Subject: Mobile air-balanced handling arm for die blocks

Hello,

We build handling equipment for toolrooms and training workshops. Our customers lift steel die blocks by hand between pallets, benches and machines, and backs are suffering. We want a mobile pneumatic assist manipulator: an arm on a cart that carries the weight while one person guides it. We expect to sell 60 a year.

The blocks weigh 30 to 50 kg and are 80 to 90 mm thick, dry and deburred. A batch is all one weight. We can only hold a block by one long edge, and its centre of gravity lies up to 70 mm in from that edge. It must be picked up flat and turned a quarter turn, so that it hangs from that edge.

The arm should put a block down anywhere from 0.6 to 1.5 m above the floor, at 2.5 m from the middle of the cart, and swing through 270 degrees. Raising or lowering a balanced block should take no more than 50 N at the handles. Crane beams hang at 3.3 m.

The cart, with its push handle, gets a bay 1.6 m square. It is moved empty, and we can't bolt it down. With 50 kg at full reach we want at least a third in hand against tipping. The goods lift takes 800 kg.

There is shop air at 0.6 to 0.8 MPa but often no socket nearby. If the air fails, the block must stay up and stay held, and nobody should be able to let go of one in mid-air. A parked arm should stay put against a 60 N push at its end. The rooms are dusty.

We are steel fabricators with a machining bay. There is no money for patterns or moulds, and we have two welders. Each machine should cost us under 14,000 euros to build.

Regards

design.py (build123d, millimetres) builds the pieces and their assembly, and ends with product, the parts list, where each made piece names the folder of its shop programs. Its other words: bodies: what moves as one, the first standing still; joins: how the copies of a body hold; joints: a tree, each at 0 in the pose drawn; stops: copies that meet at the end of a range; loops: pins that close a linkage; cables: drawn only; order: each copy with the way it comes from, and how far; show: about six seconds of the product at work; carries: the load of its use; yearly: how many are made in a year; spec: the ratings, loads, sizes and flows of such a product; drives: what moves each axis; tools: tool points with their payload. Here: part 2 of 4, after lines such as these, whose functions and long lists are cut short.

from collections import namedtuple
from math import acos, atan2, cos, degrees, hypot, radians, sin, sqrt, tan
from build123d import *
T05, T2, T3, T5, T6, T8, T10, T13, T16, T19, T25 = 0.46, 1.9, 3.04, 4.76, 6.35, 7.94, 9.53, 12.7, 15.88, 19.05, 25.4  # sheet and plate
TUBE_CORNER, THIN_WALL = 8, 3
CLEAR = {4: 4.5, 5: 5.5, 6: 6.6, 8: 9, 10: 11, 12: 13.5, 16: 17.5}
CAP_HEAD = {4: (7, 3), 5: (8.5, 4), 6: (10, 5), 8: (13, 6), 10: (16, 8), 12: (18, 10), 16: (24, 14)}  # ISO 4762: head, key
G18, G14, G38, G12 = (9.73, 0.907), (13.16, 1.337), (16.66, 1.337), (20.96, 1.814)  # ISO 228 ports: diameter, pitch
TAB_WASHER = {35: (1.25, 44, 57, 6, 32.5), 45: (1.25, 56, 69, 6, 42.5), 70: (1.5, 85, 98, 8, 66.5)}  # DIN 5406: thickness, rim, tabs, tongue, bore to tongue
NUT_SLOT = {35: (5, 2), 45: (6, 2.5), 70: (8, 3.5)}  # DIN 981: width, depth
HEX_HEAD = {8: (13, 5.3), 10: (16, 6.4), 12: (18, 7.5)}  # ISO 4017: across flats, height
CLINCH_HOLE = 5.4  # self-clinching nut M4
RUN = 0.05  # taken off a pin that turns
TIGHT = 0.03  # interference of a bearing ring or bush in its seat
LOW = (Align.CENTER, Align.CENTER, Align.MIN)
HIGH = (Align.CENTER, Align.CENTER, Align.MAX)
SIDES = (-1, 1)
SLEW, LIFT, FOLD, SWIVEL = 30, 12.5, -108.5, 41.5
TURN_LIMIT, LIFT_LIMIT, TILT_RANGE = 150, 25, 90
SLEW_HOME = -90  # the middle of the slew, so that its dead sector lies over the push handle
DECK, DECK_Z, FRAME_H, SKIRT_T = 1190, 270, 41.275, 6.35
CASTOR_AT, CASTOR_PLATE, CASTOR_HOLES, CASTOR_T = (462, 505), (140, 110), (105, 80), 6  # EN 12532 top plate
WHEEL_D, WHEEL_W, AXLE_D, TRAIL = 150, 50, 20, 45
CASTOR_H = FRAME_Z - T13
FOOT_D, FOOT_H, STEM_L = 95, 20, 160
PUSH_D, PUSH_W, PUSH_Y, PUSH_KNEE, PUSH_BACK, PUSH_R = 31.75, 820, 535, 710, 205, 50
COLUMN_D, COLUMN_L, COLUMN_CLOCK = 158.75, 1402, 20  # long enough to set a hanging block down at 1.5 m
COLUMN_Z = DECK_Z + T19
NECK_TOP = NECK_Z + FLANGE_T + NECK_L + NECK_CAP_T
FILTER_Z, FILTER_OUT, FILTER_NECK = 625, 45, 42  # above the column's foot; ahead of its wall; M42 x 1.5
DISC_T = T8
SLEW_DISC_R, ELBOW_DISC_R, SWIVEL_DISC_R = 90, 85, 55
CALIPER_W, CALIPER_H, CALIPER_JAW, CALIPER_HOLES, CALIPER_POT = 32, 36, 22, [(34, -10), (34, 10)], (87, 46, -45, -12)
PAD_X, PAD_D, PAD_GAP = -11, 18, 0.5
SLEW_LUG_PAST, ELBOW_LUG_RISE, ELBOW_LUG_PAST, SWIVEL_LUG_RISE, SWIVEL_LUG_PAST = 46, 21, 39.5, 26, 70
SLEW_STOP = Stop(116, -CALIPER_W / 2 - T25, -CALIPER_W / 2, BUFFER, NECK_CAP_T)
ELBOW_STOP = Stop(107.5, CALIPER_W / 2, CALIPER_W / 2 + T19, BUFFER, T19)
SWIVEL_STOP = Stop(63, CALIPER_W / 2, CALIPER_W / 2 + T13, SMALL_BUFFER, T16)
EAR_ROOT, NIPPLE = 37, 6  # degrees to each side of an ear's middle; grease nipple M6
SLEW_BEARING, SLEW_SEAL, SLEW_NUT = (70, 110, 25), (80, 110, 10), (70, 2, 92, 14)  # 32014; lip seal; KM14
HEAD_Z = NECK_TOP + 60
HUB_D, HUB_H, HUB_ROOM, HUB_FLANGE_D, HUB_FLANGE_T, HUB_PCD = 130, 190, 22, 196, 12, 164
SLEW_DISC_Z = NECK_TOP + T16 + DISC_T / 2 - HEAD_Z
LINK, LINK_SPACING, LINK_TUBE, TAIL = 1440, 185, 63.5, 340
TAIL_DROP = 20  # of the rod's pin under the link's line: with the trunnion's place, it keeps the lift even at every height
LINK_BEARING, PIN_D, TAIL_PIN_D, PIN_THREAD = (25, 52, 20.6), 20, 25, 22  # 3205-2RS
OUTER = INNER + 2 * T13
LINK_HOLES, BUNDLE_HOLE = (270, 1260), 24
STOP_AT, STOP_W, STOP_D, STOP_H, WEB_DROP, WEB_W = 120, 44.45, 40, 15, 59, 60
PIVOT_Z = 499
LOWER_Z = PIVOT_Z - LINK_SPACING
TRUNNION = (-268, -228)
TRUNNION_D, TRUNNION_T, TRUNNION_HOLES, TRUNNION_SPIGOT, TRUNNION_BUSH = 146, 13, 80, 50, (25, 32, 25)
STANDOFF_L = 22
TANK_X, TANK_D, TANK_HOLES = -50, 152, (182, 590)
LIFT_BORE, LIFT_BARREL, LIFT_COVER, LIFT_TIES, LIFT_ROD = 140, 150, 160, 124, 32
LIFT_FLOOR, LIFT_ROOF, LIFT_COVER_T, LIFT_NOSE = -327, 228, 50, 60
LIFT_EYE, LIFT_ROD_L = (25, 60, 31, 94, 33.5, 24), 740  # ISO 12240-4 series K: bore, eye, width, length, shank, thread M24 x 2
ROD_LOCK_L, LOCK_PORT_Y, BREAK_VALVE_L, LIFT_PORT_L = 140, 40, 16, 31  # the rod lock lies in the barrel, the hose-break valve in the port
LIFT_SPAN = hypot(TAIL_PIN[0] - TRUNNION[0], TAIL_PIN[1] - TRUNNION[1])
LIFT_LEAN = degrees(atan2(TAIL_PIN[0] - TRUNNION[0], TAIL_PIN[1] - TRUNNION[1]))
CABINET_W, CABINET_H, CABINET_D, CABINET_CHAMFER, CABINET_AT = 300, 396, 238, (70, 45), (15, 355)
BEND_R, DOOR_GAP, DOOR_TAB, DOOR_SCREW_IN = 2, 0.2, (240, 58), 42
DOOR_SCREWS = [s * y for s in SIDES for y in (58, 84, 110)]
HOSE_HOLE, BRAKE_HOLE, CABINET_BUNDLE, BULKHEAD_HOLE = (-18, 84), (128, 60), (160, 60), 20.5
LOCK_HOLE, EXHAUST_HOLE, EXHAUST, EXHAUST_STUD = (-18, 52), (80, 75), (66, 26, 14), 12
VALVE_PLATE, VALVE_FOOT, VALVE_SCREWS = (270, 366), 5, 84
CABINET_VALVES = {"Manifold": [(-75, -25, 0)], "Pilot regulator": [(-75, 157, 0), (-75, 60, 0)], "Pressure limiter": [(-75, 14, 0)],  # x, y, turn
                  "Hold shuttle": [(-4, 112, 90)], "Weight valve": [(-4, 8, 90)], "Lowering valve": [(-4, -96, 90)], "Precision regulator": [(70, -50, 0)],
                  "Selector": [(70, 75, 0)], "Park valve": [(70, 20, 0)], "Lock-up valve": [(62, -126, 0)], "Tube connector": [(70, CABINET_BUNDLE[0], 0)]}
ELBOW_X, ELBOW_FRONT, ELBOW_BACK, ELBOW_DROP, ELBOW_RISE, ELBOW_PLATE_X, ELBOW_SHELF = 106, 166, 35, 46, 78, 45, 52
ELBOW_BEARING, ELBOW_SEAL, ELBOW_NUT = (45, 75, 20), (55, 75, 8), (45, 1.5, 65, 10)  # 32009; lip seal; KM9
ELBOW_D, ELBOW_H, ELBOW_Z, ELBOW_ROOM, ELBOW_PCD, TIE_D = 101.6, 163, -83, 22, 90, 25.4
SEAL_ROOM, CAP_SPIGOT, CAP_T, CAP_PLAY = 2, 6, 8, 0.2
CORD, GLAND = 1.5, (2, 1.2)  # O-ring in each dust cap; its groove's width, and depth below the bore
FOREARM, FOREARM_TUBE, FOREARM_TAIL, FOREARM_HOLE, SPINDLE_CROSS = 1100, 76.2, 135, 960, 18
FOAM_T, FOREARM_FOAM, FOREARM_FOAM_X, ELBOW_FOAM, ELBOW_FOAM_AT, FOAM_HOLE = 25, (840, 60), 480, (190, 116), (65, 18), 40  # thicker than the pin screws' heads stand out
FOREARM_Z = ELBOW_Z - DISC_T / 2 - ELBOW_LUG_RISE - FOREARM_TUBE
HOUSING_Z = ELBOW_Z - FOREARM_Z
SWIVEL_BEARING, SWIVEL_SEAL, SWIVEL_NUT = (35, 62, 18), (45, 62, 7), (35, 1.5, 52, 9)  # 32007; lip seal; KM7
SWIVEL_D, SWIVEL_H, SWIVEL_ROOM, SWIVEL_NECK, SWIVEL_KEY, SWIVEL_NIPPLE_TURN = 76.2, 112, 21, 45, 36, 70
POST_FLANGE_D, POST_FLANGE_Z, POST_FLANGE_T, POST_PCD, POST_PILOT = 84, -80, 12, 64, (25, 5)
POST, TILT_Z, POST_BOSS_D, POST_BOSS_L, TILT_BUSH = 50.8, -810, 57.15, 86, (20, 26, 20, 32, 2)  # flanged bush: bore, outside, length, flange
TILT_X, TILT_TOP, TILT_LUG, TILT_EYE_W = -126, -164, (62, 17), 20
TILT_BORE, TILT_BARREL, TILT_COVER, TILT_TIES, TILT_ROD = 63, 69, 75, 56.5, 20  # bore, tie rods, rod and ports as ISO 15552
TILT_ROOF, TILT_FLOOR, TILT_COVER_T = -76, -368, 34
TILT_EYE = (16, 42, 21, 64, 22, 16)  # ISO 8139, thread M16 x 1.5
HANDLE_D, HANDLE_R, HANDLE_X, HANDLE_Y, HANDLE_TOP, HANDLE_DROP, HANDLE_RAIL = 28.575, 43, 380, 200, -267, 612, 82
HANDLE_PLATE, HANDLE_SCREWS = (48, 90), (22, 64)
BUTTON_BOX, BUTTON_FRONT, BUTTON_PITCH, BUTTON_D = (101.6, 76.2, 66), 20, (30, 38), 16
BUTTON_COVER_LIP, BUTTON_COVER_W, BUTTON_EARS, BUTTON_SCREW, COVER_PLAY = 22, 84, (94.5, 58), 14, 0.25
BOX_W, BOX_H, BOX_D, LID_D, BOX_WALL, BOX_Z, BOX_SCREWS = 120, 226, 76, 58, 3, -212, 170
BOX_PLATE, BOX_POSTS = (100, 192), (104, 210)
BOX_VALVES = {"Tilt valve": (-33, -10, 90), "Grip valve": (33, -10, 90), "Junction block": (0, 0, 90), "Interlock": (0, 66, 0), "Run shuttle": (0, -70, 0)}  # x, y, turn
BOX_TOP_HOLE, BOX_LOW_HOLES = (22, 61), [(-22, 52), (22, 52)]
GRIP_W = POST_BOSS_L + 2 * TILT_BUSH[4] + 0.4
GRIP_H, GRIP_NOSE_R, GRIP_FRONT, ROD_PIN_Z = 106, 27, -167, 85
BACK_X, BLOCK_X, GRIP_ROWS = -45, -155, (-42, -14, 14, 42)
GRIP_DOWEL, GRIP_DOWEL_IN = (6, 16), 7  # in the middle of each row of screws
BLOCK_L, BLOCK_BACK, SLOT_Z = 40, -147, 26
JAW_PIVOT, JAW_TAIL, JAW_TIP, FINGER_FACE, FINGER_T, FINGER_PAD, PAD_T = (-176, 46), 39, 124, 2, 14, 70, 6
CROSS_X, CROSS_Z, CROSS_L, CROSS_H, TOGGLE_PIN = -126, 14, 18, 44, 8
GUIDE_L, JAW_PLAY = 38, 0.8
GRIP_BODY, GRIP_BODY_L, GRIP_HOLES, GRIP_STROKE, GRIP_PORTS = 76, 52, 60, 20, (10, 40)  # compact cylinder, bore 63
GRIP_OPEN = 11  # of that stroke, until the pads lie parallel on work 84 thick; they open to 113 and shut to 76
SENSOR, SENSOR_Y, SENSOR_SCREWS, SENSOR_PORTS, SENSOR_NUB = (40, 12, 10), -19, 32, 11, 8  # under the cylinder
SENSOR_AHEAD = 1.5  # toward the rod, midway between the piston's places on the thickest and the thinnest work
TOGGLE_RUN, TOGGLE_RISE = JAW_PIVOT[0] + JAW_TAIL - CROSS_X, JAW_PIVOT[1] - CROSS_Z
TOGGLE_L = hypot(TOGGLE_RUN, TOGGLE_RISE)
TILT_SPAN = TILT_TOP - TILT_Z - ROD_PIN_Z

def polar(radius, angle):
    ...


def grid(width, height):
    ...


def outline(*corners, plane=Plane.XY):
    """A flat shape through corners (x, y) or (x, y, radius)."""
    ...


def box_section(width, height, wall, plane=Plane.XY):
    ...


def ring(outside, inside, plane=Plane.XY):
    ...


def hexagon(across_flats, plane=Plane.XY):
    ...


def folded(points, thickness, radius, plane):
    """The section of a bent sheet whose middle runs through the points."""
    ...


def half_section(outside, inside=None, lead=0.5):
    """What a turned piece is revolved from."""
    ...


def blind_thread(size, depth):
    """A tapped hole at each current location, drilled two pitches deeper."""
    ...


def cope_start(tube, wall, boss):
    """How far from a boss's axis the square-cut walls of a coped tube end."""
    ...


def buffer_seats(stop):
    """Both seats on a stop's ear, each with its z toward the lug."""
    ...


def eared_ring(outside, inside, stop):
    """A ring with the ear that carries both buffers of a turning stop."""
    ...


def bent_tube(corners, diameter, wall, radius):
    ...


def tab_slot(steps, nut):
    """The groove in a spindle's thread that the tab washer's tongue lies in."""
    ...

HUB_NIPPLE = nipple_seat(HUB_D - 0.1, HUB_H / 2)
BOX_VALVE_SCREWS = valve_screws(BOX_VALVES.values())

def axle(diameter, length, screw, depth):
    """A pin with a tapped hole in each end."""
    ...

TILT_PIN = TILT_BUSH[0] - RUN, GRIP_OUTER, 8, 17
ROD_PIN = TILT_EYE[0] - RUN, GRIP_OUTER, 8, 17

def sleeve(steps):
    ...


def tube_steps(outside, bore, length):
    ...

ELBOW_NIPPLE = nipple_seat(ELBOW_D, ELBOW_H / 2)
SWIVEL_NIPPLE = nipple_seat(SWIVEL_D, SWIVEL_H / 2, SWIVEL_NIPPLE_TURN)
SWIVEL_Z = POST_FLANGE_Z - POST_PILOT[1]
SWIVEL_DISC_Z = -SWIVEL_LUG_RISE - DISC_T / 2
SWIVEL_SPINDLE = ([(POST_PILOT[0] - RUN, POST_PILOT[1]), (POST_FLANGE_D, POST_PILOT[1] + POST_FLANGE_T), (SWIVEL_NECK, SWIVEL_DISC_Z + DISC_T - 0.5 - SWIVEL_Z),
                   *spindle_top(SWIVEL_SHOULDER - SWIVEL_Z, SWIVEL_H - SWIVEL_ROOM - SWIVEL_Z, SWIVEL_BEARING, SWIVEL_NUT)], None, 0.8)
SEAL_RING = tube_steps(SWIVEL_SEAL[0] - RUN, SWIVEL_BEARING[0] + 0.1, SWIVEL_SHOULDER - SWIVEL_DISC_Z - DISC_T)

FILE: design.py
def make_swivel_spindle():
    with BuildPart() as spindle:
        revolve(half_section(*SWIVEL_SPINDLE))
        with Locations((0, 0, SWIVEL_DISC_Z - SWIVEL_Z)), PolarLocations(SWIVEL_KEY / 2 + 5, 4):
            Box(10, SWIVEL_KEY, DISC_T, align=LOW, mode=Mode.SUBTRACT)  # flats that drive the disc
        with PolarLocations(POST_PCD / 2, 4):
            Hole(CLEAR[8] / 2)
        tab_slot(SWIVEL_SPINDLE[0], SWIVEL_NUT)
    return spindle.part


def make_swivel_disc():
    with BuildPart() as disc:
        Cylinder(SWIVEL_DISC_R, DISC_T, align=LOW)
        with BuildSketch():
            Circle((SWIVEL_NECK + 0.6) / 2)
            Rectangle(SWIVEL_KEY + 0.3, SWIVEL_KEY + 0.3, mode=Mode.INTERSECT)
        extrude(amount=DISC_T, mode=Mode.SUBTRACT)
    return disc.part


def make_seal_ring():
    return sleeve(SEAL_RING)


# ================================================================ post and handles
POST_TOP = POST_FLANGE_Z - SWIVEL_STOP.thick
POST_COPE = cope_start(POST, T6, POST_BOSS_D)
POST_HANDLE_HOLES = [(x, HANDLE_TOP - TILT_Z + z) for x, z in grid(*HANDLE_SCREWS)]
POST_BOX_HOLES = [BOX_Z - TILT_Z + s * BOX_SCREWS / 2 for s in SIDES]


def make_post():
    with BuildPart() as post:
        extrude(box_section(POST, POST, T6, Plane.XY.offset(POST_COPE)), POST_TOP - TILT_Z - POST_COPE)
        with Locations(Plane.XZ):
            Hole(POST_BOSS_D / 2)
            with Locations(*POST_HANDLE_HOLES):
                Hole(CLEAR[8] / 2)  # room for the screws' tips
        with Locations(Plane.YZ.offset(POST / 2)), Locations(*[(0, z) for z in POST_BOX_HOLES]):
            Hole(6 / 2, 2 * T6)
    return post.part


def make_post_flange():
    with BuildPart() as flange:
        add(eared_ring(POST_FLANGE_D, POST_PILOT[0], SWIVEL_STOP))
        with PolarLocations(POST_PCD / 2, 4):
            Hole(8 / 2)
    return flange.part


POST_BOSS = [(POST_BOSS_D, POST_BOSS_L)], [(TILT_BUSH[1], POST_BOSS_L)], 0.8


def make_post_boss():
    return sleeve(POST_BOSS)


def make_tilt_lug():
    reach, (up, round_end) = -TILT_X - POST / 2, TILT_LUG
    x, y = polar(round_end, 116)
    with BuildPart() as lug:
        extrude(outline((0, -round_end), (reach, -round_end), (reach, up), (x, y)), T10)
        Cylinder(round_end, T10, align=LOW)
        Hole(16 / 2)
    return lug.part


def clip_pin(diameter, grip, clip):
    """Steps of a pin with a DIN 6799 groove at each end of its grip."""
    groove, _, thick = clip
    end, width = diameter / 4, thick + 0.2
    return [(diameter, end), (groove, end + width), (diameter, end + width + grip), (groove, end + 2 * width + grip), (diameter, 2 * (end + width) + grip)], None, 0.4


BIG_CLIP, JAW_CLIP, SMALL_CLIP = (12, 23, 1.3), (8, 16, 1), (6, 12, 0.7)
LUG_GAP = TILT_EYE_W + 1
CLEVIS_GRIP, TOGGLE_GRIP = LUG_GAP + 2 * T10 + 0.8, T19 + 2 * T6 + 1
CLEVIS_PIN, TOGGLE_AXLE = clip_pin(16 - RUN, CLEVIS_GRIP, BIG_CLIP), clip_pin(TOGGLE_PIN - RUN, TOGGLE_GRIP, SMALL_CLIP)


def make_clevis_pin():
    return sleeve(CLEVIS_PIN)


def make_handle_pad():
    with BuildPart() as pad:
        with BuildSketch():
            RectangleRounded(*HANDLE_PLATE, 6)
        extrude(amount=T10)
        with Locations(*grid(*HANDLE_SCREWS)):
            Hole(8 / 2)
    return pad.part


def make_handle_plate():
    with BuildPart() as plate:
        with BuildSketch():
            RectangleRounded(*HANDLE_PLATE, 6)
        extrude(amount=T6)
        with Locations(*grid(*HANDLE_SCREWS)):
            Hole(CLEAR[8] / 2)
        Hole(8 / 2)  # vent
    return plate.part


def loop_path(side):
    y = side * HANDLE_Y
    return [(0, side * (POST / 2 + T10 + T6), 0), (0, y, 0), (HANDLE_X, y, 0), (HANDLE_X, y, -HANDLE_DROP), (HANDLE_X, side * BUTTON_BOX[0] / 2, -HANDLE_DROP)]


def make_near_loop():
    return bent_tube(loop_path(-1), HANDLE_D, THIN_WALL, HANDLE_R)


def make_far_loop():
    with BuildPart() as loop:
        add(mirror(make_near_loop(), Plane.XZ, mode=Mode.PRIVATE))
    return loop.part


RAIL_COPE = cope_start(HANDLE_D, THIN_WALL, HANDLE_D)
RAIL_L = HANDLE_Y - BUTTON_BOX[0] / 2


def make_handle_rail():
    with BuildPart() as rail:
        extrude(ring(HANDLE_D, HANDLE_D - 2 * THIN_WALL, Plane.YZ.offset(RAIL_COPE)), RAIL_L - RAIL_COPE)
        Hole(HANDLE_D / 2)
    return rail.part


def make_button_box():
    width, height, depth = BUTTON_BOX
    with BuildPart() as box:
        extrude(box_section(width, height, THIN_WALL), depth)
        with Locations(Plane.XZ * Pos(0, BUTTON_SCREW)):
            Hole(CLEAR[4] / 2)
        with Locations(Plane.YZ * Pos(0, depth - BUTTON_FRONT)):
            Hole(5 / 2)  # vents the handle tubes
    return box.part


def make_button_panel():
    with BuildPart() as panel:
        with BuildSketch():
            RectangleRounded(BUTTON_BOX[0] - 2, BUTTON_BOX[1] - 2, TUBE_CORNER - 1)
        extrude(amount=T5)
        with GridLocations(*BUTTON_PITCH, 3, 2):
            Hole(BUTTON_D / 2)
    return panel.part


BUTTON_COVER_H = BUTTON_BOX[1] - 2 * (THIN_WALL + COVER_PLAY)
COVER_HOLES = [(s * 17, 0) for s in SIDES]


def make_button_cover():
    side = (BUTTON_COVER_H - T2) / 2
    with BuildPart() as cover:
        extrude(folded([(-side, BUTTON_COVER_LIP), (-side, T2 / 2), (side, T2 / 2), (side, BUTTON_COVER_LIP)], T2, BEND_R, Plane.YZ), BUTTON_COVER_W / 2, both=True)
        Box(*BUTTON_EARS, T2, align=LOW)
        with Locations(Plane.XZ * Pos(0, BUTTON_SCREW)):
            Hole(CLINCH_HOLE / 2)
        with Locations(*COVER_HOLES):
            Hole(BUNDLE_HOLE / 2)
    return cover.part


def make_box_plate():
    with BuildPart() as plate:
        with BuildSketch():
            RectangleRounded(*BOX_PLATE, 8)
        extrude(amount=T6)
        with Locations(*[(0, s * BOX_SCREWS / 2) for s in SIDES]):
            Hole(CLEAR[6] / 2)
        with Locations(*BOX_VALVE_SCREWS):
            Hole(5 / 2)
    return plate.part


# ================================================================ gripper
GRIP_SCREWS = [(x, z) for x in (BACK_X, BLOCK_X) for z in GRIP_ROWS]
GRIP_DOWELS = [(BACK_X, 0), (BLOCK_X, 0)]
GRIP_THREAD = 18


def make_side_plate():
    half = GRIP_H / 2
    with BuildPart() as plate:
        extrude(outline((GRIP_FRONT, -half, 4), (BACK_X + 14, -half, 20), polar(GRIP_NOSE_R, -58), polar(GRIP_NOSE_R, 56), (TILT_X + 18, ROD_PIN_Z + 17, 14),
                        (TILT_X - 10, ROD_PIN_Z + 17, 14), (GRIP_FRONT, half + 4, 14)), T10)
        Cylinder(GRIP_NOSE_R, T10, align=LOW)
        Hole(TILT_BUSH[0] / 2)
        with Locations((TILT_X, ROD_PIN_Z)):
            Hole(TILT_EYE[0] / 2)
        with Locations(*GRIP_SCREWS):
            Hole(CLEAR[8] / 2)
        with Locations(*GRIP_DOWELS):
            Hole((GRIP_DOWEL[0] + TIGHT) / 2)
    return plate.part


def side_threads(x):
    """A row of screws and its dowel in each flank."""
    with Locations(*[Plane.XZ.offset(s * GRIP_W / 2) for s in SIDES]):
        with Locations(*[(x, z) for z in GRIP_ROWS]):
            blind_thread(8, GRIP_THREAD)
        with Locations((x, 0)):
            Hole((GRIP_DOWEL[0] - TIGHT) / 2, GRIP_DOWEL_IN + 1)
            Hole((GRIP_DOWEL[0] - 0.2) / 2, GRIP_DOWEL_IN + 3)


BACK_T = 15


def make_back_plate():
    with BuildPart() as plate:
        Box(BACK_T, GRIP_W, GRIP_H)
        side_threads(0)
        with Locations(Plane.YZ), Locations(*grid(GRIP_HOLES, GRIP_HOLES)):
            Hole(6 / 2)
    return plate.part


JAW_BUSH, JAW_GRIP = (10, 12, 19), GRIP_W + 0.4
JAW_DOWEL = clip_pin(JAW_BUSH[0] - RUN, JAW_GRIP, JAW_CLIP)
BLOCK_H, SLOT_W, SLOT_R = 116, T19 + JAW_PLAY, 7


def make_jaw_block():
    with BuildPart() as block:
        Box(BLOCK_L, GRIP_W, BLOCK_H, align=(Align.MAX, Align.CENTER, Align.CENTER))
        with BuildSketch(Plane.YZ):
            with Locations(*[(0, s * BLOCK_H / 2) for s in SIDES]):
                RectangleRounded(SLOT_W, BLOCK_H - 2 * SLOT_Z, SLOT_R)
        extrude(amount=-BLOCK_L, mode=Mode.SUBTRACT)
        side_threads(BLOCK_X - BLOCK_BACK)
        with Locations(Plane.XZ), Locations(*[(JAW_PIVOT[0] - BLOCK_BACK, s * JAW_PIVOT[1]) for s in SIDES]):
            Hole((JAW_BUSH[0] - TIGHT) / 2)
        with Locations(Plane.YZ):
            Hole(TILT_BUSH[1] / 2)  # seat of the guide bush
    return block.part


def make_jaw_dowel():
    return sleeve(JAW_DOWEL)


def make_jaw():
    """The pivot is the origin; the finger points to -x and grips toward -y."""
    with BuildPart() as jaw:
        extrude(outline((-JAW_TIP, FINGER_FACE), (-48, FINGER_FACE, 6), (-36, -9, 6), (JAW_TAIL + 9, -9, 8), (JAW_TAIL + 9, 9, 8), (8, 13, 20), (-36, 16, 10), (-56, FINGER_T, 10),
                        (-JAW_TIP, FINGER_T - 4, 3)), T19)
        Hole(JAW_BUSH[1] / 2)
        with Locations((JAW_TAIL, 0)):
            Hole(TOGGLE_PIN / 2)
    return jaw.part


def make_finger_pad():
    with BuildPart() as pad:
        with BuildSketch():
            RectangleRounded(FINGER_PAD, T19, 2)
        extrude(amount=PAD_T)
    return pad.part


def make_toggle_link():
    with BuildPart() as link:
        with BuildSketch():
            SlotCenterToCenter(TOGGLE_L, 17)
        extrude(amount=T6)
        with Locations(*[(s * TOGGLE_L / 2, 0) for s in SIDES]):
            Hole(TOGGLE_PIN / 2)
    return link.part


def make_toggle_pin():
    return sleeve(TOGGLE_AXLE)


def make_crosshead():
    with BuildPart() as head:
        Box(CROSS_L, CROSS_H, T19, align=LOW)
        with Locations(*[(0, s * CROSS_Z) for s in SIDES]):
            Hole(TOGGLE_PIN / 2)
        with Locations(Plane.YZ * Pos(0, T19 / 2)):
            Hole(CLEAR[10] / 2)
    return head.part


GUIDE_SLEEVE = tube_steps(TILT_BUSH[0] - RUN, CLEAR[10], GUIDE_L)
ROD_SPACER = tube_steps(22.225, 16.5, (GRIP_W - TILT_EYE[2]) / 2 - 0.4)
GRIP_WASHER = tube_steps(25.4, CLEAR[8], 3)


def make_guide_sleeve():
    """It takes the side thrust of a hanging load off the piston rod."""
    return sleeve(GUIDE_SLEEVE)


def make_tilt_pin():
    return axle(*TILT_PIN)


def make_rod_pin():
    return axle(*ROD_PIN)


def make_rod_spacer():
    return sleeve(ROD_SPACER)


def make_grip_washer():
    return sleeve(GRIP_WASHER)


# ================================================================ bought: fasteners, bearings, seals
def make_screw(size, length):
    head, key = CAP_HEAD[size]
    with BuildPart() as screw:
        Cylinder(size / 2, length, align=HIGH)
        Cylinder(head / 2, size, align=LOW)
        chamfer(screw.edges().group_by(Axis.Z)[-1], size / 10)
        extrude(hexagon(key, Plane.XY.offset(size)), -0.55 * size, mode=Mode.SUBTRACT)
    return screw.part


def make_hex_screw(size, length):
    across_flats, height = HEX_HEAD[size]
    corner = across_flats / sqrt(3)
    with BuildPart() as screw:
        extrude(hexagon(across_flats), height)
        revolve(half_section([(2 * corner, height)], lead=corner - across_flats / 2), mode=Mode.INTERSECT)
        Cylinder(size / 2, length, align=HIGH)
    return screw.part


def make_nipple():
    with BuildPart() as nipple:
        Cylinder(NIPPLE / 2, 6, align=HIGH)
        extrude(hexagon(7), 3)
        with Locations((0, 0, 3)):
            Cone(0.75, 2.5, 1.5, align=HIGH, mode=Mode.SUBTRACT)
    return nipple.part


def make_button_screw(length):
    with BuildPart() as screw:
        Cylinder(2, length, align=HIGH)
        revolve(outline((0, 0), (3.8, 0), (3.8, 0.4), (3.1, 1.3), (1.6, 2.2), (0, 2.2), plane=Plane.XZ))
        extrude(hexagon(2.5, Plane.XY.offset(2.2)), -1.3, mode=Mode.SUBTRACT)
    return screw.part


def make_nut(size, across_flats, height):
    with BuildPart() as nut:
        extrude(hexagon(across_flats), height)
        Hole(size / 2)
    return nut.part


def make_clinch_nut():
    with BuildPart() as nut:
        Cylinder(7.9 / 2, 2, align=LOW)
        Cylinder(CLINCH_HOLE / 2, 0.9, align=HIGH)
        Hole(4 / 2)
    return nut.part


def make_o_ring(housing):
    with BuildPart() as seal:
        Torus((housing - CORD) / 2, CORD / 2)
    return seal.part


def make_ring(outside, bore, length):
    with BuildPart() as part:
        extrude(ring(outside, bore), length)
    return part.part


def make_dowel(diameter, length):
    return sleeve(([(diameter, length)], None, diameter / 10))


def make_clip(groove, outside, thick):
    with BuildPart() as clip:
        extrude(ring(outside, groove), thick)
        Box(outside, 0.84 * groove, thick, align=(Align.MIN, Align.CENTER, Align.MIN), mode=Mode.SUBTRACT)
    return clip.part


def race(land, track, shield):
    """Steps between a bearing's rings; the inner ring carries the ball rows."""
    width = LINK_BEARING[2]
    return [(land, shield), (track, width - shield), (land, width)]


def make_inner_ring():
    return sleeve((race(33.6, 44, 3), [LINK_BEARING[::2]], 0.4))


def make_outer_ring():
    return sleeve(([LINK_BEARING[1:]], race(34.1, 44.9, 2.95), 0.4))


def make_cone(bore, cup, width, corner=1):
    """The inner ring with its rollers; its back face is z = 0."""
    with BuildPart() as cone:
        revolve(outline((bore / 2 + corner, 0), (cup / 2 - 2, 0), (cup / 2 - 2, width / 5), (cup / 2 - 6, width), (bore / 2 + 1, width), (bore / 2, width - 1), (bore / 2, corner), plane=Plane.XZ))
    return cone.part


def make_cup(bore, cup, width):
    with BuildPart() as outer:
        revolve(outline((cup / 2 - 1.95, width / 5), (cup / 2, width / 5), (cup / 2, width - 1), (cup / 2 - 1, width), (cup / 2 - 5.95, width), plane=Plane.XZ))
    return outer.part


def make_seal(shaft, outside, width):
    lip = shaft / 2 - 0.3
    with BuildPart() as seal:
        revolve(outline((lip + 1, 0), (outside / 2, 0), (outside / 2, width), (outside / 2 - 2, width), (outside / 2 - 2, 2), (lip + 3, 2), (lip + 3, width - 1), (lip + 1, width - 1), (lip, width - 2.5), (lip + 1, 2),
                        plane=Plane.XZ))
    return seal.part


def make_locknut(size, pitch, outside, height):
    width, depth = NUT_SLOT[size]
    with BuildPart() as nut:
        extrude(ring(outside, size), height)
        with PolarLocations(outside / 2, 4):
            Box(2 * depth, width, height, align=LOW, mode=Mode.SUBTRACT)
    return nut.part


def make_tab_washer(size, *_):
    thick, rim, tabs, tongue, to_tongue = TAB_WASHER[size]
    with BuildPart() as washer:
        extrude(ring(rim, size + 0.1), thick)
        with Locations((size / 2, 0)):
            Box(2 * (size - to_tongue), tongue, thick, align=LOW)
        with PolarLocations((rim + tabs) / 4 - 1, 13):
            Box((tabs - rim) / 2 + 2, NUT_SLOT[size][0] - 1, thick, align=LOW)
    return washer.part


def make_flanged_bush(bore, outside, length, flange, thick):
    return sleeve(([(outside + TIGHT, length - thick), (flange, length)], [(bore, length)], 0.3))


def make_buffer(diameter, height, stud, length):
    with BuildPart() as buffer:
        Cylinder(diameter / 2, height, align=LOW)
        fillet(buffer.edges().sort_by(Axis.Z)[-1], 1.5)
        Cylinder(stud / 2, length, align=HIGH)
    return buffer.part


def make_grommet(hole, wall, bore):
    lip = hole / 2 + 0.8
    with BuildPart() as grommet:
        revolve(outline((bore / 2, -2), (lip, -2), (lip, 0), (hole / 2, 0), (hole / 2, wall), (lip, wall), (lip, wall + 2), (bore / 2, wall + 2), plane=Plane.XZ))
    return grommet.part


def make_forearm_foam():
    with BuildPart() as foam:
        with BuildSketch():
            RectangleRounded(*FOREARM_FOAM, 10)
        extrude(amount=FOAM_T)
    return foam.part


def make_elbow_foam():
    with BuildPart() as foam:
        with BuildSketch():
            RectangleRounded(*ELBOW_FOAM, 30)
        extrude(amount=FOAM_T)
        with Locations((-ELBOW_FOAM_AT[0], -ELBOW_FOAM_AT[1])):
            Hole(FOAM_HOLE / 2)  # round the lower pin's washer
    return foam.part


# ================================================================ bought: castors and feet
AXLE_Z = WHEEL_D / 2 - CASTOR_H
FORK_W, FORK_T, RACE_D, RACE_H = WHEEL_W + 4, 5, 70, 14


def castor_top():
    with BuildSketch() as top:
        RectangleRounded(*CASTOR_PLATE, 8)
        with Locations(*grid(*CASTOR_HOLES)):
            Circle(CLEAR[10] / 2, mode=Mode.SUBTRACT)
    return top.sketch


def fork_legs(top, trail):
    """Both legs of a castor's fork, with its axle bolt."""
    for s in SIDES:
        extrude(outline((-42, top), (trail - 18, AXLE_Z - 18, 12), (trail + 18, AXLE_Z - 18, 12), (42, top), plane=Plane.YZ.offset(s * FORK_W / 2)), s * FORK_T)
        extrude(hexagon(24, Plane.YZ.offset(s * (FORK_W / 2 + FORK_T)) * Pos(trail, AXLE_Z)), s * 4.5)
    with Locations(Plane.YZ * Pos(trail, AXLE_Z)):
        Cylinder(AXLE_D / 2, FORK_W)


def make_fixed_fork():
    with BuildPart() as fork:
        extrude(castor_top(), -CASTOR_T)
        fork_legs(-CASTOR_T, 0)
    return fork.part


def make_swivel_top():
    with BuildPart() as top:
        extrude(castor_top(), -CASTOR_T)
        Cylinder(RACE_D / 2, CASTOR_T + RACE_H, align=HIGH)
        Cylinder(10, CASTOR_T + RACE_H + 12, align=HIGH)
        with Locations((0, 0, -CASTOR_T - RACE_H - 6.2)):
            Cylinder(20, 6, align=HIGH)
    return top.part


def make_swivel_fork():
    top = -CASTOR_T - RACE_H - 0.05
    with BuildPart() as fork:
        with Locations((0, 0, top)):
            Box(FORK_W + 2 * FORK_T, 84, 6, align=HIGH)
        Hole(10.1)
        fork_legs(top - 6, -TRAIL)
    return fork.part


def make_wheel():
    r, w = WHEEL_D / 2, WHEEL_W / 2
    half = [(AXLE_D / 2 + 0.05, w + 1.5), (22, w + 1.5), (24, 8), (r - 22, 8), (r - 20, w), (r, w, 14)]
    with BuildPart() as wheel:
        revolve(outline(*half, *[(c[0], -c[1], *c[2:]) for c in half[::-1]], plane=Plane.XZ))
    return wheel.part


def make_foot_pad():
    with BuildPart() as pad:
        revolve(outline((0, 0), (FOOT_D / 2, 0), (FOOT_D / 2, 7, 3), (16, FOOT_H), (8, FOOT_H), (8, 8), (0, 8), plane=Plane.XZ))
    return pad.part


def make_foot_stem():
    with BuildPart() as stem:
        Cylinder(8, STEM_L, align=LOW)
        extrude(hexagon(22, Plane.XY.offset(34)), 22)
    return stem.part


# ================================================================ bought: brake
def make_caliper():
    """The disc's rim is x = 0 and its middle z = 0; the springs in the pot at its tail close the pads through a lever, and air frees them."""
    pot_x, pot_d, pot_low, pot_high = CALIPER_POT
    h, throat = CALIPER_H / 2, 7
    with BuildPart() as caliper:
        extrude(outline((-CALIPER_JAW, h), (44, h), (64, pot_high), (pot_x, pot_high), (pot_x, -24), (58, -24), (52, -h), (-CALIPER_JAW, -h), (-CALIPER_JAW, -throat), (4, -throat), (4, throat),
                        (-CALIPER_JAW, throat), plane=Plane.XZ), CALIPER_W / 2, both=True)
        with Locations((pot_x, 0, pot_low)):
            Cylinder(pot_d / 2, pot_high - pot_low, align=LOW)
        with Locations((pot_x + 4, 0, pot_high)):
            Box(20, 10, 10, align=LOW)
        with Locations((PAD_X, 0, throat)):
            Cylinder(PAD_D / 2, throat - DISC_T / 2 - 0.05, align=HIGH)
        with Locations((PAD_X, 0, -throat)):
            Cylinder(6.05, 8, align=HIGH, mode=Mode.SUBTRACT)
        with Locations(Plane.XZ), Locations(*CALIPER_HOLES):
            Hole(8 / 2)
    return caliper.part


def make_brake_pad():
    with BuildPart() as pad:
        with Locations((PAD_X, 0, -DISC_T / 2 - PAD_GAP)):
            Cylinder(PAD_D / 2, 7 - DISC_T / 2 - PAD_GAP, align=HIGH)
            Cylinder(6, 10, align=HIGH)
    return pad.part


CALIPER_PORT = (CALIPER_POT[0] + 14, 0, CALIPER_POT[3] + 5)


# ================================================================ bought: cylinders
def air_port(face, thread, depth, reach, bore, toward):
    """A tapped port in a cover, and its passage to the barrel."""
    with Locations(face):
        Hole(thread[0] / 2, depth)
        Hole(bore / 2, reach)
    with Locations(Pos((face * Pos(0, 0, -reach + bore / 2)).position)):
        Cylinder(bore / 2 - 0.5, abs(toward), align=LOW if toward > 0 else HIGH, mode=Mode.SUBTRACT)


LIFT_PORTS = [Plane((-LIFT_COVER / 2, 0, z), z_dir=(-1, 0, 0), x_dir=(0, 0, -1)).location for z in (LIFT_ROOF + LIFT_COVER_T / 2, LIFT_FLOOR - LIFT_COVER_T / 2)]
LOCK_PORT = LIFT_PORTS[0] * Pos(0, -LOCK_PORT_Y)
LIFT_TIE_D, TILT_TIE_D, TIE_THREAD = 14, 8, 14


def tie_holes(z, spacing, diameter):
    """Where the tie rods screw into a cover's face."""
    with Locations((0, 0, z)), Locations(*grid(spacing, spacing)):
        Hole(diameter / 2, TIE_THREAD + 2)


def make_lift_head():
    """The rod cover, with the lock that springs close on the rod and air frees."""
    with BuildPart() as cover:
        with Locations((0, 0, LIFT_ROOF)):
            Box(LIFT_COVER, LIFT_COVER, LIFT_COVER_T, align=LOW)
        chamfer(cover.edges().filter_by(Axis.Z), 4)
        with Locations((0, 0, LIFT_ROOF)):
            Cylinder(LIFT_BORE / 2 - 0.1, ROD_LOCK_L, align=HIGH)
        with Locations((0, 0, LIFT_ROOF + LIFT_COVER_T)):
            Cylinder(34, LIFT_NOSE, align=LOW)
            with Locations(*grid(LIFT_TIES, LIFT_TIES)):
                Cylinder(11, 12, align=LOW)
        Hole(LIFT_ROD / 2 + 0.03, LIFT_ROD_L)
        tie_holes(LIFT_ROOF, LIFT_TIES, LIFT_TIE_D)
        air_port(LIFT_PORTS[0], G12, LIFT_PORT_L, 45, 12, -LIFT_COVER_T - ROD_LOCK_L)
        with Locations(LOCK_PORT):
            Hole(G18[0] / 2, 7)
            Hole(2, 12)
    return cover.part


def make_lift_cap():
    with BuildPart() as cover:
        with Locations((0, 0, LIFT_FLOOR)):
            Box(LIFT_COVER, LIFT_COVER, LIFT_COVER_T, align=HIGH)
        chamfer(cover.edges().filter_by(Axis.Z), 4)
        tie_holes(LIFT_FLOOR, LIFT_TIES, LIFT_TIE_D)
        air_port(LIFT_PORTS[1], G12, 16, 45, 12, LIFT_COVER_T)
    return cover.part


def make_lift_trunnion():
    with BuildPart() as trunnion:
        Box(LIFT_COVER + 6, OUTER - 1, 36)
        chamfer(trunnion.edges().filter_by(Axis.Z), 8)
        with Locations(Plane.XZ):
            Cylinder((TRUNNION_BUSH[0] - RUN) / 2, OUTER + 2 * TRUNNION_BUSH[2] + 8)
        Hole(LIFT_BARREL / 2)
        with Locations(*grid(LIFT_TIES, LIFT_TIES)):
            Hole(LIFT_TIE_D / 2)
    return trunnion.part


def make_tie_rod(diameter, length):
    with BuildPart() as rod:
        with Locations((0, 0, -TIE_THREAD)):
            Cylinder(diameter / 2, length + 2 * TIE_THREAD, align=LOW)
    return rod.part


def make_piston_rod(bore, thick, rod, length, thread, threaded):
    """The rod's tip is z = 0."""
    with BuildPart() as piston:
        revolve(outline((0, 0), (thread / 2, 0), (thread / 2, -threaded), (rod / 2, -threaded), (rod / 2, -length), (bore / 2 - 0.03, -length), (bore / 2 - 0.03, -length - thick), (0, -length - thick), plane=Plane.XZ))
    return piston.part


def make_rod_eye(bore, eye, width, length, shank, thread):
    with BuildPart() as end:
        with Locations(Plane.XZ):
            Cylinder(eye / 2, width)
        with Locations((0, 0, -length)):
            Cylinder(shank / 2, length - eye / 2 - 2, align=LOW)
            Hole(thread / 2, 0.45 * length)
        Box(shank - 8, width - 6, length / 2, align=HIGH)
        with Locations(Plane.XZ):
            Hole(bore / 2)
    return end.part


TILT_PORTS = [Plane((0, -TILT_COVER / 2, z), z_dir=(0, -1, 0), x_dir=way).location for z, way in ((TILT_ROOF + TILT_COVER_T / 2, (0, 0, -1)), (TILT_FLOOR - TILT_COVER_T / 2, (1, 0, 0)))]


def make_tilt_cap():
    with BuildPart() as cover:
        with Locations((0, 0, TILT_ROOF)):
            Box(TILT_COVER, TILT_COVER, TILT_COVER_T, align=LOW)
            Box(TILT_COVER - 2, TILT_COVER - 2, TILT_COVER_T + 16, align=LOW)
        extrude(outline((-24, -27), (24, -27), (15, 15, 12), (-15, 15, 12), plane=Plane.XZ), TILT_EYE_W / 2, both=True)
        with Locations(Plane.XZ):
            Hole(16 / 2)
        tie_holes(TILT_ROOF, TILT_TIES, TILT_TIE_D)
        air_port(TILT_PORTS[0], G38, 11, 24, 8, -TILT_COVER_T)
    return cover.part


def make_tilt_head():
    with BuildPart() as cover:
        with Locations((0, 0, TILT_FLOOR)):
            Box(TILT_COVER, TILT_COVER, TILT_COVER_T, align=HIGH)
            Cylinder(19, TILT_COVER_T + 20, align=HIGH)
            Hole(TILT_ROD / 2 + 0.03)
        tie_holes(TILT_FLOOR, TILT_TIES, TILT_TIE_D)
        air_port(TILT_PORTS[1], G38, 11, 24, 8, TILT_COVER_T)
    return cover.part


GRIP_PISTON, GRIP_FLOOR = 14, 8
GRIP_ROD_L = BACK_X - BACK_T / 2 - CROSS_X - CROSS_L / 2
SENSOR_AT = Plane((-GRIP_BODY / 2, SENSOR_Y, GRIP_BODY_L / 2 + SENSOR_AHEAD), z_dir=(-1, 0, 0), x_dir=(0, 0, -1)).location
SENSOR_HOLES = [SENSOR_AT * Pos(s * SENSOR_SCREWS / 2, 0) for s in SIDES]
GRIP_FACES = [Plane((-GRIP_BODY / 2, 0, z), z_dir=(-1, 0, 0), x_dir=(0, sin(radians(turn)), -cos(radians(turn)))).location for turn, z in zip((0, 50), GRIP_PORTS)]


def make_grip_cylinder():
    with BuildPart() as body:
        with BuildSketch():
            RectangleRounded(GRIP_BODY, GRIP_BODY, 6)
        extrude(amount=GRIP_BODY_L)
        with Locations((0, 0, GRIP_FLOOR)):
            Cylinder(TILT_BORE / 2, GRIP_PISTON + GRIP_STROKE, align=LOW, mode=Mode.SUBTRACT)
            Cylinder(TILT_ROD / 2 + 0.03, GRIP_BODY_L, align=LOW, mode=Mode.SUBTRACT)
        with Locations(*grid(GRIP_HOLES, GRIP_HOLES)):
            Hole(CLEAR[6] / 2)
        with Locations(*GRIP_FACES):
            Hole(G18[0] / 2, 6)
            Hole(2, 9)
        with Locations(*SENSOR_HOLES):
            Hole(4 / 2, 8)
    return body.part


def make_work_sensor():
    """The piston's magnet opens it only where the jaws stop on work."""
    with BuildPart() as sensor:
        Box(*SENSOR, align=LOW)
        with GridLocations(SENSOR_SCREWS, 0, 2, 1):
            Hole(CLEAR[4] / 2)
        with Locations((0, 0, SENSOR[2])), GridLocations(SENSOR_PORTS, 0, 2, 1):
            Cylinder(4, SENSOR_NUB, align=LOW)
    return sensor.part


def make_grip_rod():
    with BuildPart() as rod:
        with Locations((0, 0, GRIP_FLOOR + GRIP_OPEN)):
            Cylinder(TILT_BORE / 2 - 0.03, GRIP_PISTON, align=LOW)
            Cylinder(TILT_ROD / 2, GRIP_ROD_L - GRIP_FLOOR - GRIP_OPEN, align=LOW)
        with Locations((0, 0, GRIP_ROD_L)):
            Hole(10 / 2, 16)
    return rod.part


# ================================================================ bought: air preparation, valves, fittings
FILTER_BODY, FILTER_PORT_Z = (52, 80), -42
FILTER_PORTS = [Plane((s * FILTER_BODY[0] / 2, 0, FILTER_PORT_Z), z_dir=(s, 0, 0), x_dir=(0, 0, -1)).location for s in SIDES]


def make_filter_body():
    side, height = FILTER_BODY
    with BuildPart() as body:
        Box(side, side, height, align=HIGH)
        chamfer(body.edges().filter_by(Axis.Z), 6)
        Cylinder(FILTER_NECK / 2, 14, align=LOW)
        with Locations(*FILTER_PORTS):
            Hole(G14[0] / 2, 11)
            Hole(4, side / 2)
    return body.part


def make_filter_knob():
    with BuildPart() as knob:
        Cylinder(19.5, 54, align=LOW)
        chamfer(knob.edges().sort_by(Axis.Z)[-1], 2)
        with PolarLocations(20.5, 12):
            Cylinder(2.5, 54, align=LOW, mode=Mode.SUBTRACT)
    return knob.part


BOWL_R, BOWL_L = 23, 118


def make_filter_bowl():
    """The bowl in its slotted guard."""
    with BuildPart() as bowl:
        revolve(outline((BOWL_R, 0), (BOWL_R, -BOWL_L, 10), (0, -BOWL_L), (0, 4 - BOWL_L), (BOWL_R - 3, 4 - BOWL_L, 8), (BOWL_R - 3, 0), plane=Plane.XZ))
        for turn in range(45, 360, 90):
            with BuildSketch(Plane.YZ.rotated((0, 0, turn)).offset(BOWL_R)):
                with Locations((0, -BOWL_L / 2)):
                    SlotOverall(76, 9, rotation=90)
            extrude(amount=-1.5, mode=Mode.SUBTRACT)
    return bowl.part


def make_bowl_latch():
    with BuildPart() as latch:
        with BuildSketch():
            RectangleRounded(15, 32, 2)
        extrude(amount=4)
        with GridLocations(0, 6, 1, 3), Locations((0, -4, 4)):
            Box(15, 2, 2, mode=Mode.SUBTRACT)
    return latch.part


def make_bowl_drain():
    with BuildPart() as drain:
        revolve(outline((0, 0), (11, 0), (11, -16, 2), (7, -20), (4, -30), (0, -30), plane=Plane.XZ))
    return drain.part


def make_gauge():
    with BuildPart() as gauge:
        revolve(outline((0, 0), (16, 0), (16, 14), (14, 14), (14, 12), (0, 12), plane=Plane.XZ))
    return gauge.part


def fitting_stud(thread, length, across_flats):
    Cylinder(thread[0] / 2, length, align=HIGH)
    extrude(hexagon(across_flats), 6)


def make_straight_fitting():
    with BuildPart() as fitting:
        fitting_stud(G14, 9, 17)
        Cylinder(8.4, 26, align=LOW)
        Hole(4)
    return fitting.part


def elbow_fitting(thread, stud, across_flats, body, height, reach, bore):
    """The outlet points to +x."""
    with BuildPart() as fitting:
        fitting_stud(thread, stud, across_flats)
        Cylinder(body / 2, height + body / 2, align=LOW)
        with Locations(Plane.YZ * Pos(0, height)):
            Cylinder(body / 2 - 0.5, reach, align=LOW)
        with Locations(Plane.YZ.offset(-bore / 2) * Pos(0, height)):
            Cylinder(bore / 2, reach + bore, align=LOW, mode=Mode.SUBTRACT)
        with Locations((0, 0, height)):
            Cylinder(bore / 2 - 0.2, height + stud, align=HIGH, mode=Mode.SUBTRACT)
    return fitting.part


PUSH_ELBOW, CHECK_ELBOW, HOSE_ELBOW = (G14, 9, 17, 18, 24, 28, 8), (G14, 9, 22, 30, 22, 26, 8), (G12, 13, 27, 24, 22, 88, 11)
THROTTLE, LONG_THROTTLE = (G38, 9, 19, 19, 16, 26, 4), (G18, 5.5, 14, 15, 34, 24, 3.5)
LOCK_ELBOW, GRIP_CHECK, CHECK_PILOT = (G18, 5.5, 12, 10, 14, 16, 3), (G18, 5.5, 14, 19, 34, 24, 3.5), (0, -18, 20)


def outlet(sizes):
    return sizes[5], 0, sizes[4]


def make_throttle(sizes):
    top = sizes[4] + sizes[3] / 2
    with BuildPart() as throttle:
        add(elbow_fitting(*sizes))
        with Locations((0, 0, top)):
            Cylinder(2.5, 12, align=LOW)
        with Locations((0, 0, top + 12)):
            Cylinder(5, 5, align=LOW)
    return throttle.part


def make_check_valve(sizes):
    """It lets the air that holds the jaws or the tilt out only while its pilot port is under pressure."""
    _, y, z = CHECK_PILOT
    with BuildPart() as valve:
        add(make_throttle(sizes))
        with Locations(Plane.XZ.offset(-y) * Pos(0, z)):
            Cylinder(4.5, -y - 4, align=HIGH)
    return valve.part


def make_exhaust():
    with BuildPart() as silencer:
        Box(*EXHAUST, align=LOW)
        fillet(silencer.edges().filter_by(Axis.Z), 4)
        chamfer(silencer.edges().group_by(Axis.Z)[-1], 1.5)
        Cylinder(EXHAUST_STUD / 2, BULKHEAD_IN, align=HIGH)
        with Locations((0, 0, -BULKHEAD_IN)):
            Cylinder(3.5, BULKHEAD_IN, align=LOW, mode=Mode.SUBTRACT)
    return silencer.part


def make_drain():
    with BuildPart() as cock:
        fitting_stud(G14, 9, 17)
        Cylinder(5, 14, align=LOW)
        with Locations((0, 0, 14)):
            Cylinder(8, 6, align=LOW)
    return cock.part


def make_silencer():
    with BuildPart() as silencer:
        fitting_stud(G12, 12, 24)
        with Locations((0, 0, 3)):
            Cylinder(7, 20, align=HIGH, mode=Mode.SUBTRACT)
    return silencer.part


BULKHEAD_L, BULKHEAD_IN = 115, 22


def make_bulkhead():
    with BuildPart() as tail:
        fitting_stud((20, 1.5), BULKHEAD_IN, 27)
        Cylinder(10, 55, align=LOW)
        extrude(hexagon(27, Plane.XY.offset(30)), 22)
        with Locations((0, 0, 55)):
            Cylinder(12, BULKHEAD_L - 55, align=LOW)
        Hole(4)
    return tail.part


TANK_Y, TANK_ENDS, TANK_STRAP, TANK_PORT_Z = 81, (198, 560), (40, 6), (250, 300)
TANK_PORTS = [Pos(0, TANK_Y) * Rot(0, 0, 35) * Plane((-TANK_D / 2 - 6, 0, z), z_dir=(-1, 0, 0), x_dir=to).location for z, to in zip(TANK_PORT_Z, ((0, 0, -1), (0, 0, 1)))]
TANK_PORTS += [Pos(30, TANK_Y, TANK_ENDS[0] - 6) * Rot(180, 0, 0)]  # drain

def make_receiver():
    (low, high), r, (strap_w, strap_t) = TANK_ENDS, TANK_D / 2, TANK_STRAP

    def shell(wall):
        return outline((0, low + wall), (r - wall, low + wall, 28 - wall), (r - wall, high - wall, 28 - wall), (0, high - wall), plane=Plane.XZ.offset(-TANK_Y))

    with BuildPart() as tank:
        revolve(shell(0), Axis((0, TANK_Y, 0), (0, 0, 1)))
        with Locations((0, strap_t / 2, sum(TANK_HOLES) / 2)):
            Box(strap_w, strap_t, TANK_HOLES[1] - TANK_HOLES[0] + 28)
        with Locations(*TANK_PORTS):
            Cylinder(13, 12, align=HIGH)
        revolve(shell(2.5), Axis((0, TANK_Y, 0), (0, 0, 1)), mode=Mode.SUBTRACT)
        with Locations(*TANK_PORTS):
            Hole(G14[0] / 2, 14)
        with Locations(Plane.XZ), Locations(*[(0, z) for z in TANK_HOLES]):
            Hole(CLEAR[8] / 2, strap_t)
    return tank.part


# body, push-in ports on its top, bonnet or knob (diameter, height)
NUB, BUNDLE_PORT_Z = 12, 53
SIX, EIGHT, TEN = ([(x, y) for x in row for y in (-8, 8)] for row in ((-24, 0, 24), (-27, -9, 9, 27), (-28, -14, 0, 14, 28)))
THREE, FOUR, FIVE = ([(x, 0) for x in row] for row in ((-24, 0, 24), (-27, -9, 9, 27), (-28, -14, 0, 14, 28)))
VALVES = {name: (size, dict(zip(ports.split(), spots)), bonnet) for name, size, ports, spots, bonnet in (
    ("Manifold", (72, 30, 25), "in empty park loaded lift arm weight", EIGHT, None),
    ("Pilot regulator", (68, 46, 40), "in out", [(-27, 0), (27, 0)], (36, 55)),
    ("Pressure limiter", (68, 22, 25), "out in", [(-27, 0), (27, 0)], (20, 20)),
    ("Precision regulator", (70, 66, 45), "in out pilot exhaust", [(-27, 24), (27, -24), (27, 24), (-27, -24)], (50, 40)),
    ("Selector", (72, 24, 32), "empty loaded out pilot", FOUR, None),
    ("Hold shuttle", (72, 18, 16), "heavy out load", THREE, None),
    ("Weight valve", (72, 24, 40), "pilot in heavy light", FOUR, None),
    ("Lowering valve", (72, 24, 32), "in pilot out", THREE, None),
    ("Park valve", (72, 30, 32), "in brakes free pilot slew lock", SIX, None),
    ("Lock-up valve", (66, 34, 34), "sense in signal out", [(-24, 9), (-20, -8), (0, 9), (22, 0)], None),
    ("Tube connector", (72, 30, 66), "main light lower brakes load run", SIX, None),
    ("Junction block", (72, 30, 66), "work light run down close tilt grip up open lower", TEN, None),
    ("Tilt valve", (72, 30, 32), "cap rod check in down up", SIX, None),
    ("Grip valve", (72, 30, 32), "rod cap in open close", SIX[:3] + SIX[4:], None),
    ("Interlock", (72, 24, 24), "pilot lower in out", [(-27, 0), (-13, 0), (13, 0), (27, 0)], None),
    ("Run shuttle", (72, 18, 16), "interlock light work out buttons", FIVE, None))}


def make_valve(name):
    size, ports, bonnet = VALVES[name]
    with BuildPart() as valve:
        Box(*size, align=LOW)
        chamfer(valve.edges().filter_by(Axis.X).group_by(Axis.Z)[-1], 1)
        with BuildSketch():
            SlotCenterToCenter(VALVE_SCREWS, 14)
        extrude(amount=VALVE_FOOT)
        with Locations(*[(s * VALVE_SCREWS / 2, 0) for s in SIDES]):
            Hole(CLEAR[5] / 2)
        with Locations((0, 0, size[2])):
            with Locations(*ports.values()):
                Cylinder(5.5, NUB, align=LOW)
            if bonnet:
                Cylinder(bonnet[0] / 2, bonnet[1], align=LOW)
    return valve.part


def make_box_base():
    with BuildPart() as base:
        with BuildSketch():
            RectangleRounded(BOX_W, BOX_H, 6)
        extrude(amount=BOX_D)
        with BuildSketch(Plane.XY.offset(BOX_WALL)):
            RectangleRounded(BOX_W - 2 * BOX_WALL, BOX_H - 2 * BOX_WALL, 3)
        extrude(amount=BOX_D, mode=Mode.SUBTRACT)
        with Locations(*grid(*BOX_POSTS)):
            Cylinder(6, BOX_D, align=LOW)
            with Locations((0, 0, BOX_D)):
                Hole(4 / 2, 14)
        with Locations(*[(0, s * BOX_SCREWS / 2) for s in SIDES]):
            Hole(CLEAR[6] / 2, BOX_WALL)
        with Locations(Plane.XZ.offset(-BOX_H / 2) * Pos(BOX_TOP_HOLE), *[Plane.XZ.offset(BOX_H / 2) * Pos(at) for at in BOX_LOW_HOLES]):
            Hole(BUNDLE_HOLE / 2, BOX_WALL)
    return base.part


def make_box_lid():
    with BuildPart() as lid:
        with BuildSketch():
            RectangleRounded(BOX_W + 3, BOX_H + 3, 7)
        extrude(amount=12)
        with BuildSketch():
            RectangleRounded(BOX_W, BOX_H, 6)
        extrude(amount=LID_D)
        chamfer(lid.edges().group_by(Axis.Z)[-1], 4)
        with BuildSketch(Plane.XY.offset(12)):
            RectangleRounded(BOX_W + 3, BOX_H + 3, 7)
            RectangleRounded(BOX_W - 2, BOX_H - 2, 5, mode=Mode.SUBTRACT)
        extrude(amount=3, mode=Mode.SUBTRACT)  # seam above the rim
        with Locations(*[(-BOX_W / 2 - 2, s * (BOX_H / 2 - 15), 16) for s in SIDES]):
            Box(5, 14, 30, align=LOW)  # catches
        with BuildSketch():
            RectangleRounded(BOX_W - 2 * BOX_WALL, BOX_H - 2 * BOX_WALL, 3)
        extrude(amount=LID_D - 5, mode=Mode.SUBTRACT)
        with Locations(*grid(*BOX_POSTS)):
            Cylinder(6, LID_D - 4, align=LOW)
            Hole(CLEAR[4] / 2)
            with Locations((0, 0, 10)):
                Cylinder(4, LID_D, align=LOW, mode=Mode.SUBTRACT)
    return lid.part


BUTTON_L = 24


def make_button():
    with BuildPart() as button:
        revolve(outline((0, -BUTTON_L), (7, -BUTTON_L), (7, -8), (BUTTON_D / 2, -8), (BUTTON_D / 2, 0), (11.5, 0), (11.5, 6), (9, 9), (6.5, 9), (6.5, 3), (0, 3), plane=Plane.XZ))
    return button.part


def make_button_cap():
    with BuildPart() as cap:
        Cylinder(6.45, 10, align=LOW)
        fillet(cap.edges().sort_by(Axis.Z)[-1], 2)
    return cap.part


# ================================================================ places
DOWN, STAND, FACING_X = Rot(180, 0, 0), Rot(90, 0, 0), Plane.YZ.location


def outward(side, x, y, z):
    """On a flank at y from the middle, with its z pointing out."""
    return Pos(x, side * y, z) * Rot(-90 * side, 0, 0)


def upright(side, y, thickness):
    """A plate that stands in x and z, on one side, with its inner face at y."""
    return Pos(0, side * y + thickness * (side > 0), 0) * STAND


def centred(thickness):
    return Pos(0, thickness / 2, 0) * STAND


def around(count, first=0):
    return [Rot(0, 0, first + 360 * k / count) for k in range(count)]


CART = Location()
CORNERS = [turn * Pos(DECK / sqrt(2), 0) for turn in around(4, 45)]
CASTORS = [Pos(s * CASTOR_AT[0], end * CASTOR_AT[1], CASTOR_H) for end in SIDES for s in SIDES]
WHEELS = [at * Pos(0, -TRAIL * (k > 1), AXLE_Z) * FACING_X for k, at in enumerate(CASTORS)]
PUSH_FEET = [Pos(s * PUSH_W / 2, PUSH_Y, DECK_Z) for s in SIDES]
COLUMN = Pos(0, 0, COLUMN_Z)
FLANGE_TURN = COLUMN_CLOCK + 25
FILTER_SHELF = COLUMN * Pos(0, -COLUMN_D / 2, FILTER_Z)
FILTER = FILTER_SHELF * Pos(0, -FILTER_OUT)
HEAD = Pos(0, 0, HEAD_Z) * Rot(0, 0, SLEW)
UPPER, LOWER = (HEAD * Pos(0, 0, z) * Rot(0, -LIFT, 0) for z in (PIVOT_Z, LOWER_Z))
PIVOTS = [link * Pos(x, 0) for link in (UPPER, LOWER) for x in (0, LINK)]
STOPS = [HEAD * Pos(0, 0, PIVOT_Z) * Rot(0, -LIFT_LIMIT, 0) * Pos(-STOP_AT, 0, -WEB_DROP - STOP_H),
         HEAD * Pos(0, 0, LOWER_Z) * Rot(0, LIFT_LIMIT, 0) * Pos(STOP_AT, 0, -LINK_TUBE / 2 - STOP_H)]
CYLINDER = HEAD * Pos(TRUNNION[0], 0, TRUNNION[1]) * Rot(0, LIFT_LEAN, 0)
LIFT_END = CYLINDER * Pos(0, 0, LIFT_SPAN)
LIFT_TIP = LIFT_END * Pos(0, 0, -0.6 * LIFT_EYE[3])
HOSE_END, LOCK_END = (CYLINDER * port * Rot(0, 0, 52) for port in (LIFT_PORTS[0], LOCK_PORT))
TAIL_END = UPPER * Pos(-TAIL, 0, -TAIL_DROP)
CABINET = HEAD * Pos(CABINET_AT[0], -OUTER / 2 - STANDOFF_L, CABINET_AT[1]) * STAND
BULKHEAD, EXHAUST_AT = (CABINET * Pos(x, -CABINET_H / 2, z) * STAND for x, z in (HOSE_HOLE, EXHAUST_HOLE))
TANK = HEAD * Pos(TANK_X, OUTER / 2 + STANDOFF_L)
ELBOW = HEAD * Pos(polar(LINK, LIFT)[0], 0, LOWER_Z + polar(LINK, LIFT)[1])
HOUSING = ELBOW * Pos(ELBOW_X, 0, ELBOW_Z)
FORE = ELBOW * Pos(ELBOW_X, 0, FOREARM_Z) * Rot(0, 0, FOLD)
TIP = FORE * Pos(FOREARM, 0)
SWING = TIP * Rot(0, 0, SWIVEL)
CALIPERS = [HEAD * Pos(SLEW_DISC_R, 0, SLEW_DISC_Z), FORE * Rot(0, 0, 180) * Pos(ELBOW_DISC_R, 0, FOREARM_TUBE + ELBOW_LUG_RISE),
            TIP * Rot(0, 0, 180) * Pos(SWIVEL_DISC_R, 0, -SWIVEL_LUG_RISE)]
SLEW_DISC_AT, ELBOW_DISC_AT, SWIVEL_DISC_AT = Pos(0, 0, NECK_TOP + T16) * Rot(0, 0, SLEW_HOME), HOUSING * Rot(0, 180, 0), SWING * Pos(0, 0, SWIVEL_DISC_Z)
EARS = [Pos(0, 0, NECK_TOP - SLEW_STOP.thick) * Rot(0, 0, SLEW_HOME), ELBOW * Pos(ELBOW_X, 0, -ELBOW_DROP - ELBOW_STOP.thick) * Rot(0, 0, 180), SWING * Pos(0, 0, POST_TOP) * Rot(0, 0, 180)]
BUFFERS = [ear * seat for ear, stop in zip(EARS, (SLEW_STOP, ELBOW_STOP, SWIVEL_STOP)) for seat in buffer_seats(stop)]
NIPPLES = [HEAD * HUB_NIPPLE, HOUSING * ELBOW_NIPPLE, TIP * SWIVEL_NIPPLE]
HANDLE = SWING * Pos(0, 0, HANDLE_TOP)
BUTTON_BOXES = [HANDLE * Pos(HANDLE_X + BUTTON_FRONT - BUTTON_BOX[2], 0, -z) * FACING_X for z in (HANDLE_RAIL, HANDLE_DROP)]
BUTTON_SPOTS = [(x * BUTTON_PITCH[0], y * BUTTON_PITCH[1] / 2) for x in (-1, 0, 1) for y in SIDES]
BUTTONS = [box * Pos(x, y, BUTTON_BOX[2] + T5) for box in BUTTON_BOXES for x, y in BUTTON_SPOTS]
BOX = SWING * Pos(POST / 2, 0, BOX_Z) * FACING_X
TILTER = SWING * Pos(TILT_X, 0, TILT_TOP)
TILT_END = TILTER * Pos(0, 0, -TILT_SPAN) * DOWN
GRIP = SWING * Pos(0, 0, TILT_Z)
GRIPPER = GRIP * Pos(BACK_X - BACK_T / 2, 0) * Rot(0, -90, 0)
JAWS = [GRIP * Pos(JAW_PIVOT[0], 0, s * JAW_PIVOT[1]) * Rot(90 * s, 0, 0) for s in (1, -1)]
JAW_DOWELS = [GRIP * Pos(JAW_PIVOT[0], 0, s * JAW_PIVOT[1]) for s in (1, -1)]
TOGGLE_PINS = [*(GRIP * Pos(CROSS_X, 0, s * CROSS_Z) * STAND for s in (1, -1)), *(GRIP * Pos(CROSS_X + TOGGLE_RUN, 0, s * JAW_PIVOT[1]) * STAND for s in (1, -1))]
TOGGLES = [GRIP * Pos(CROSS_X + TOGGLE_RUN / 2, 0, s * (CROSS_Z + TOGGLE_RISE / 2)) * Rot(0, -s * degrees(atan2(TOGGLE_RISE, TOGGLE_RUN)), 0) for s in (1, -1)]
VALVE_AT = {**{name: [CABINET * Pos(x, y, T2 + T6) * Rot(0, 0, turn) for x, y, turn in spots] for name, spots in CABINET_VALVES.items()},
            **{name: [BOX * Pos(x, y, BOX_WALL + T6) * Rot(0, 0, turn)] for name, (x, y, turn) in BOX_VALVES.items()}}
DOOR_FIXINGS = [CABINET * Pos(s * CABINET_W / 2, y, CABINET_D - DOOR_SCREW_IN) * Rot(0, 90 * s, 0) for s in SIDES for y in DOOR_SCREWS]
COVER_FIXINGS = [box * outward(s, 0, BUTTON_BOX[1] / 2, BUTTON_SCREW) for s in SIDES for box in BUTTON_BOXES]
SLEW_CAP_AT, ELBOW_CAP_AT, SWIVEL_CAP_AT = (at * Pos(0, 0, height - CAP_SPIGOT) for at, height in ((HEAD, HUB_H), (HOUSING, ELBOW_H), (TIP, SWIVEL_H)))


def bearing_pair(housing, height, room, seal):
    return [housing * Pos(0, 0, seal[2] + SEAL_ROOM), housing * Pos(0, 0, height - room) * DOWN]


SLEW_PAIR, ELBOW_PAIR, SWIVEL_PAIR = bearing_pair(HEAD, HUB_H, HUB_ROOM, SLEW_SEAL), bearing_pair(HOUSING, ELBOW_H, ELBOW_ROOM, ELBOW_SEAL), bearing_pair(TIP, SWIVEL_H, SWIVEL_ROOM, SWIVEL_SEAL)
SLEW_LOCK, ELBOW_LOCK, SWIVEL_LOCK = Pos(0, 0, HEAD_Z + HUB_H - HUB_ROOM), FORE * Pos(0, 0, HOUSING_Z + ELBOW_H - ELBOW_ROOM), SWING * Pos(0, 0, SWIVEL_H - SWIVEL_ROOM)


def spread(shape, places):
    return [place * shape for place in places]


def flanks(frame, y, spots):
    return [frame * outward(s, x, y, z) for s in SIDES for x, z in spots]
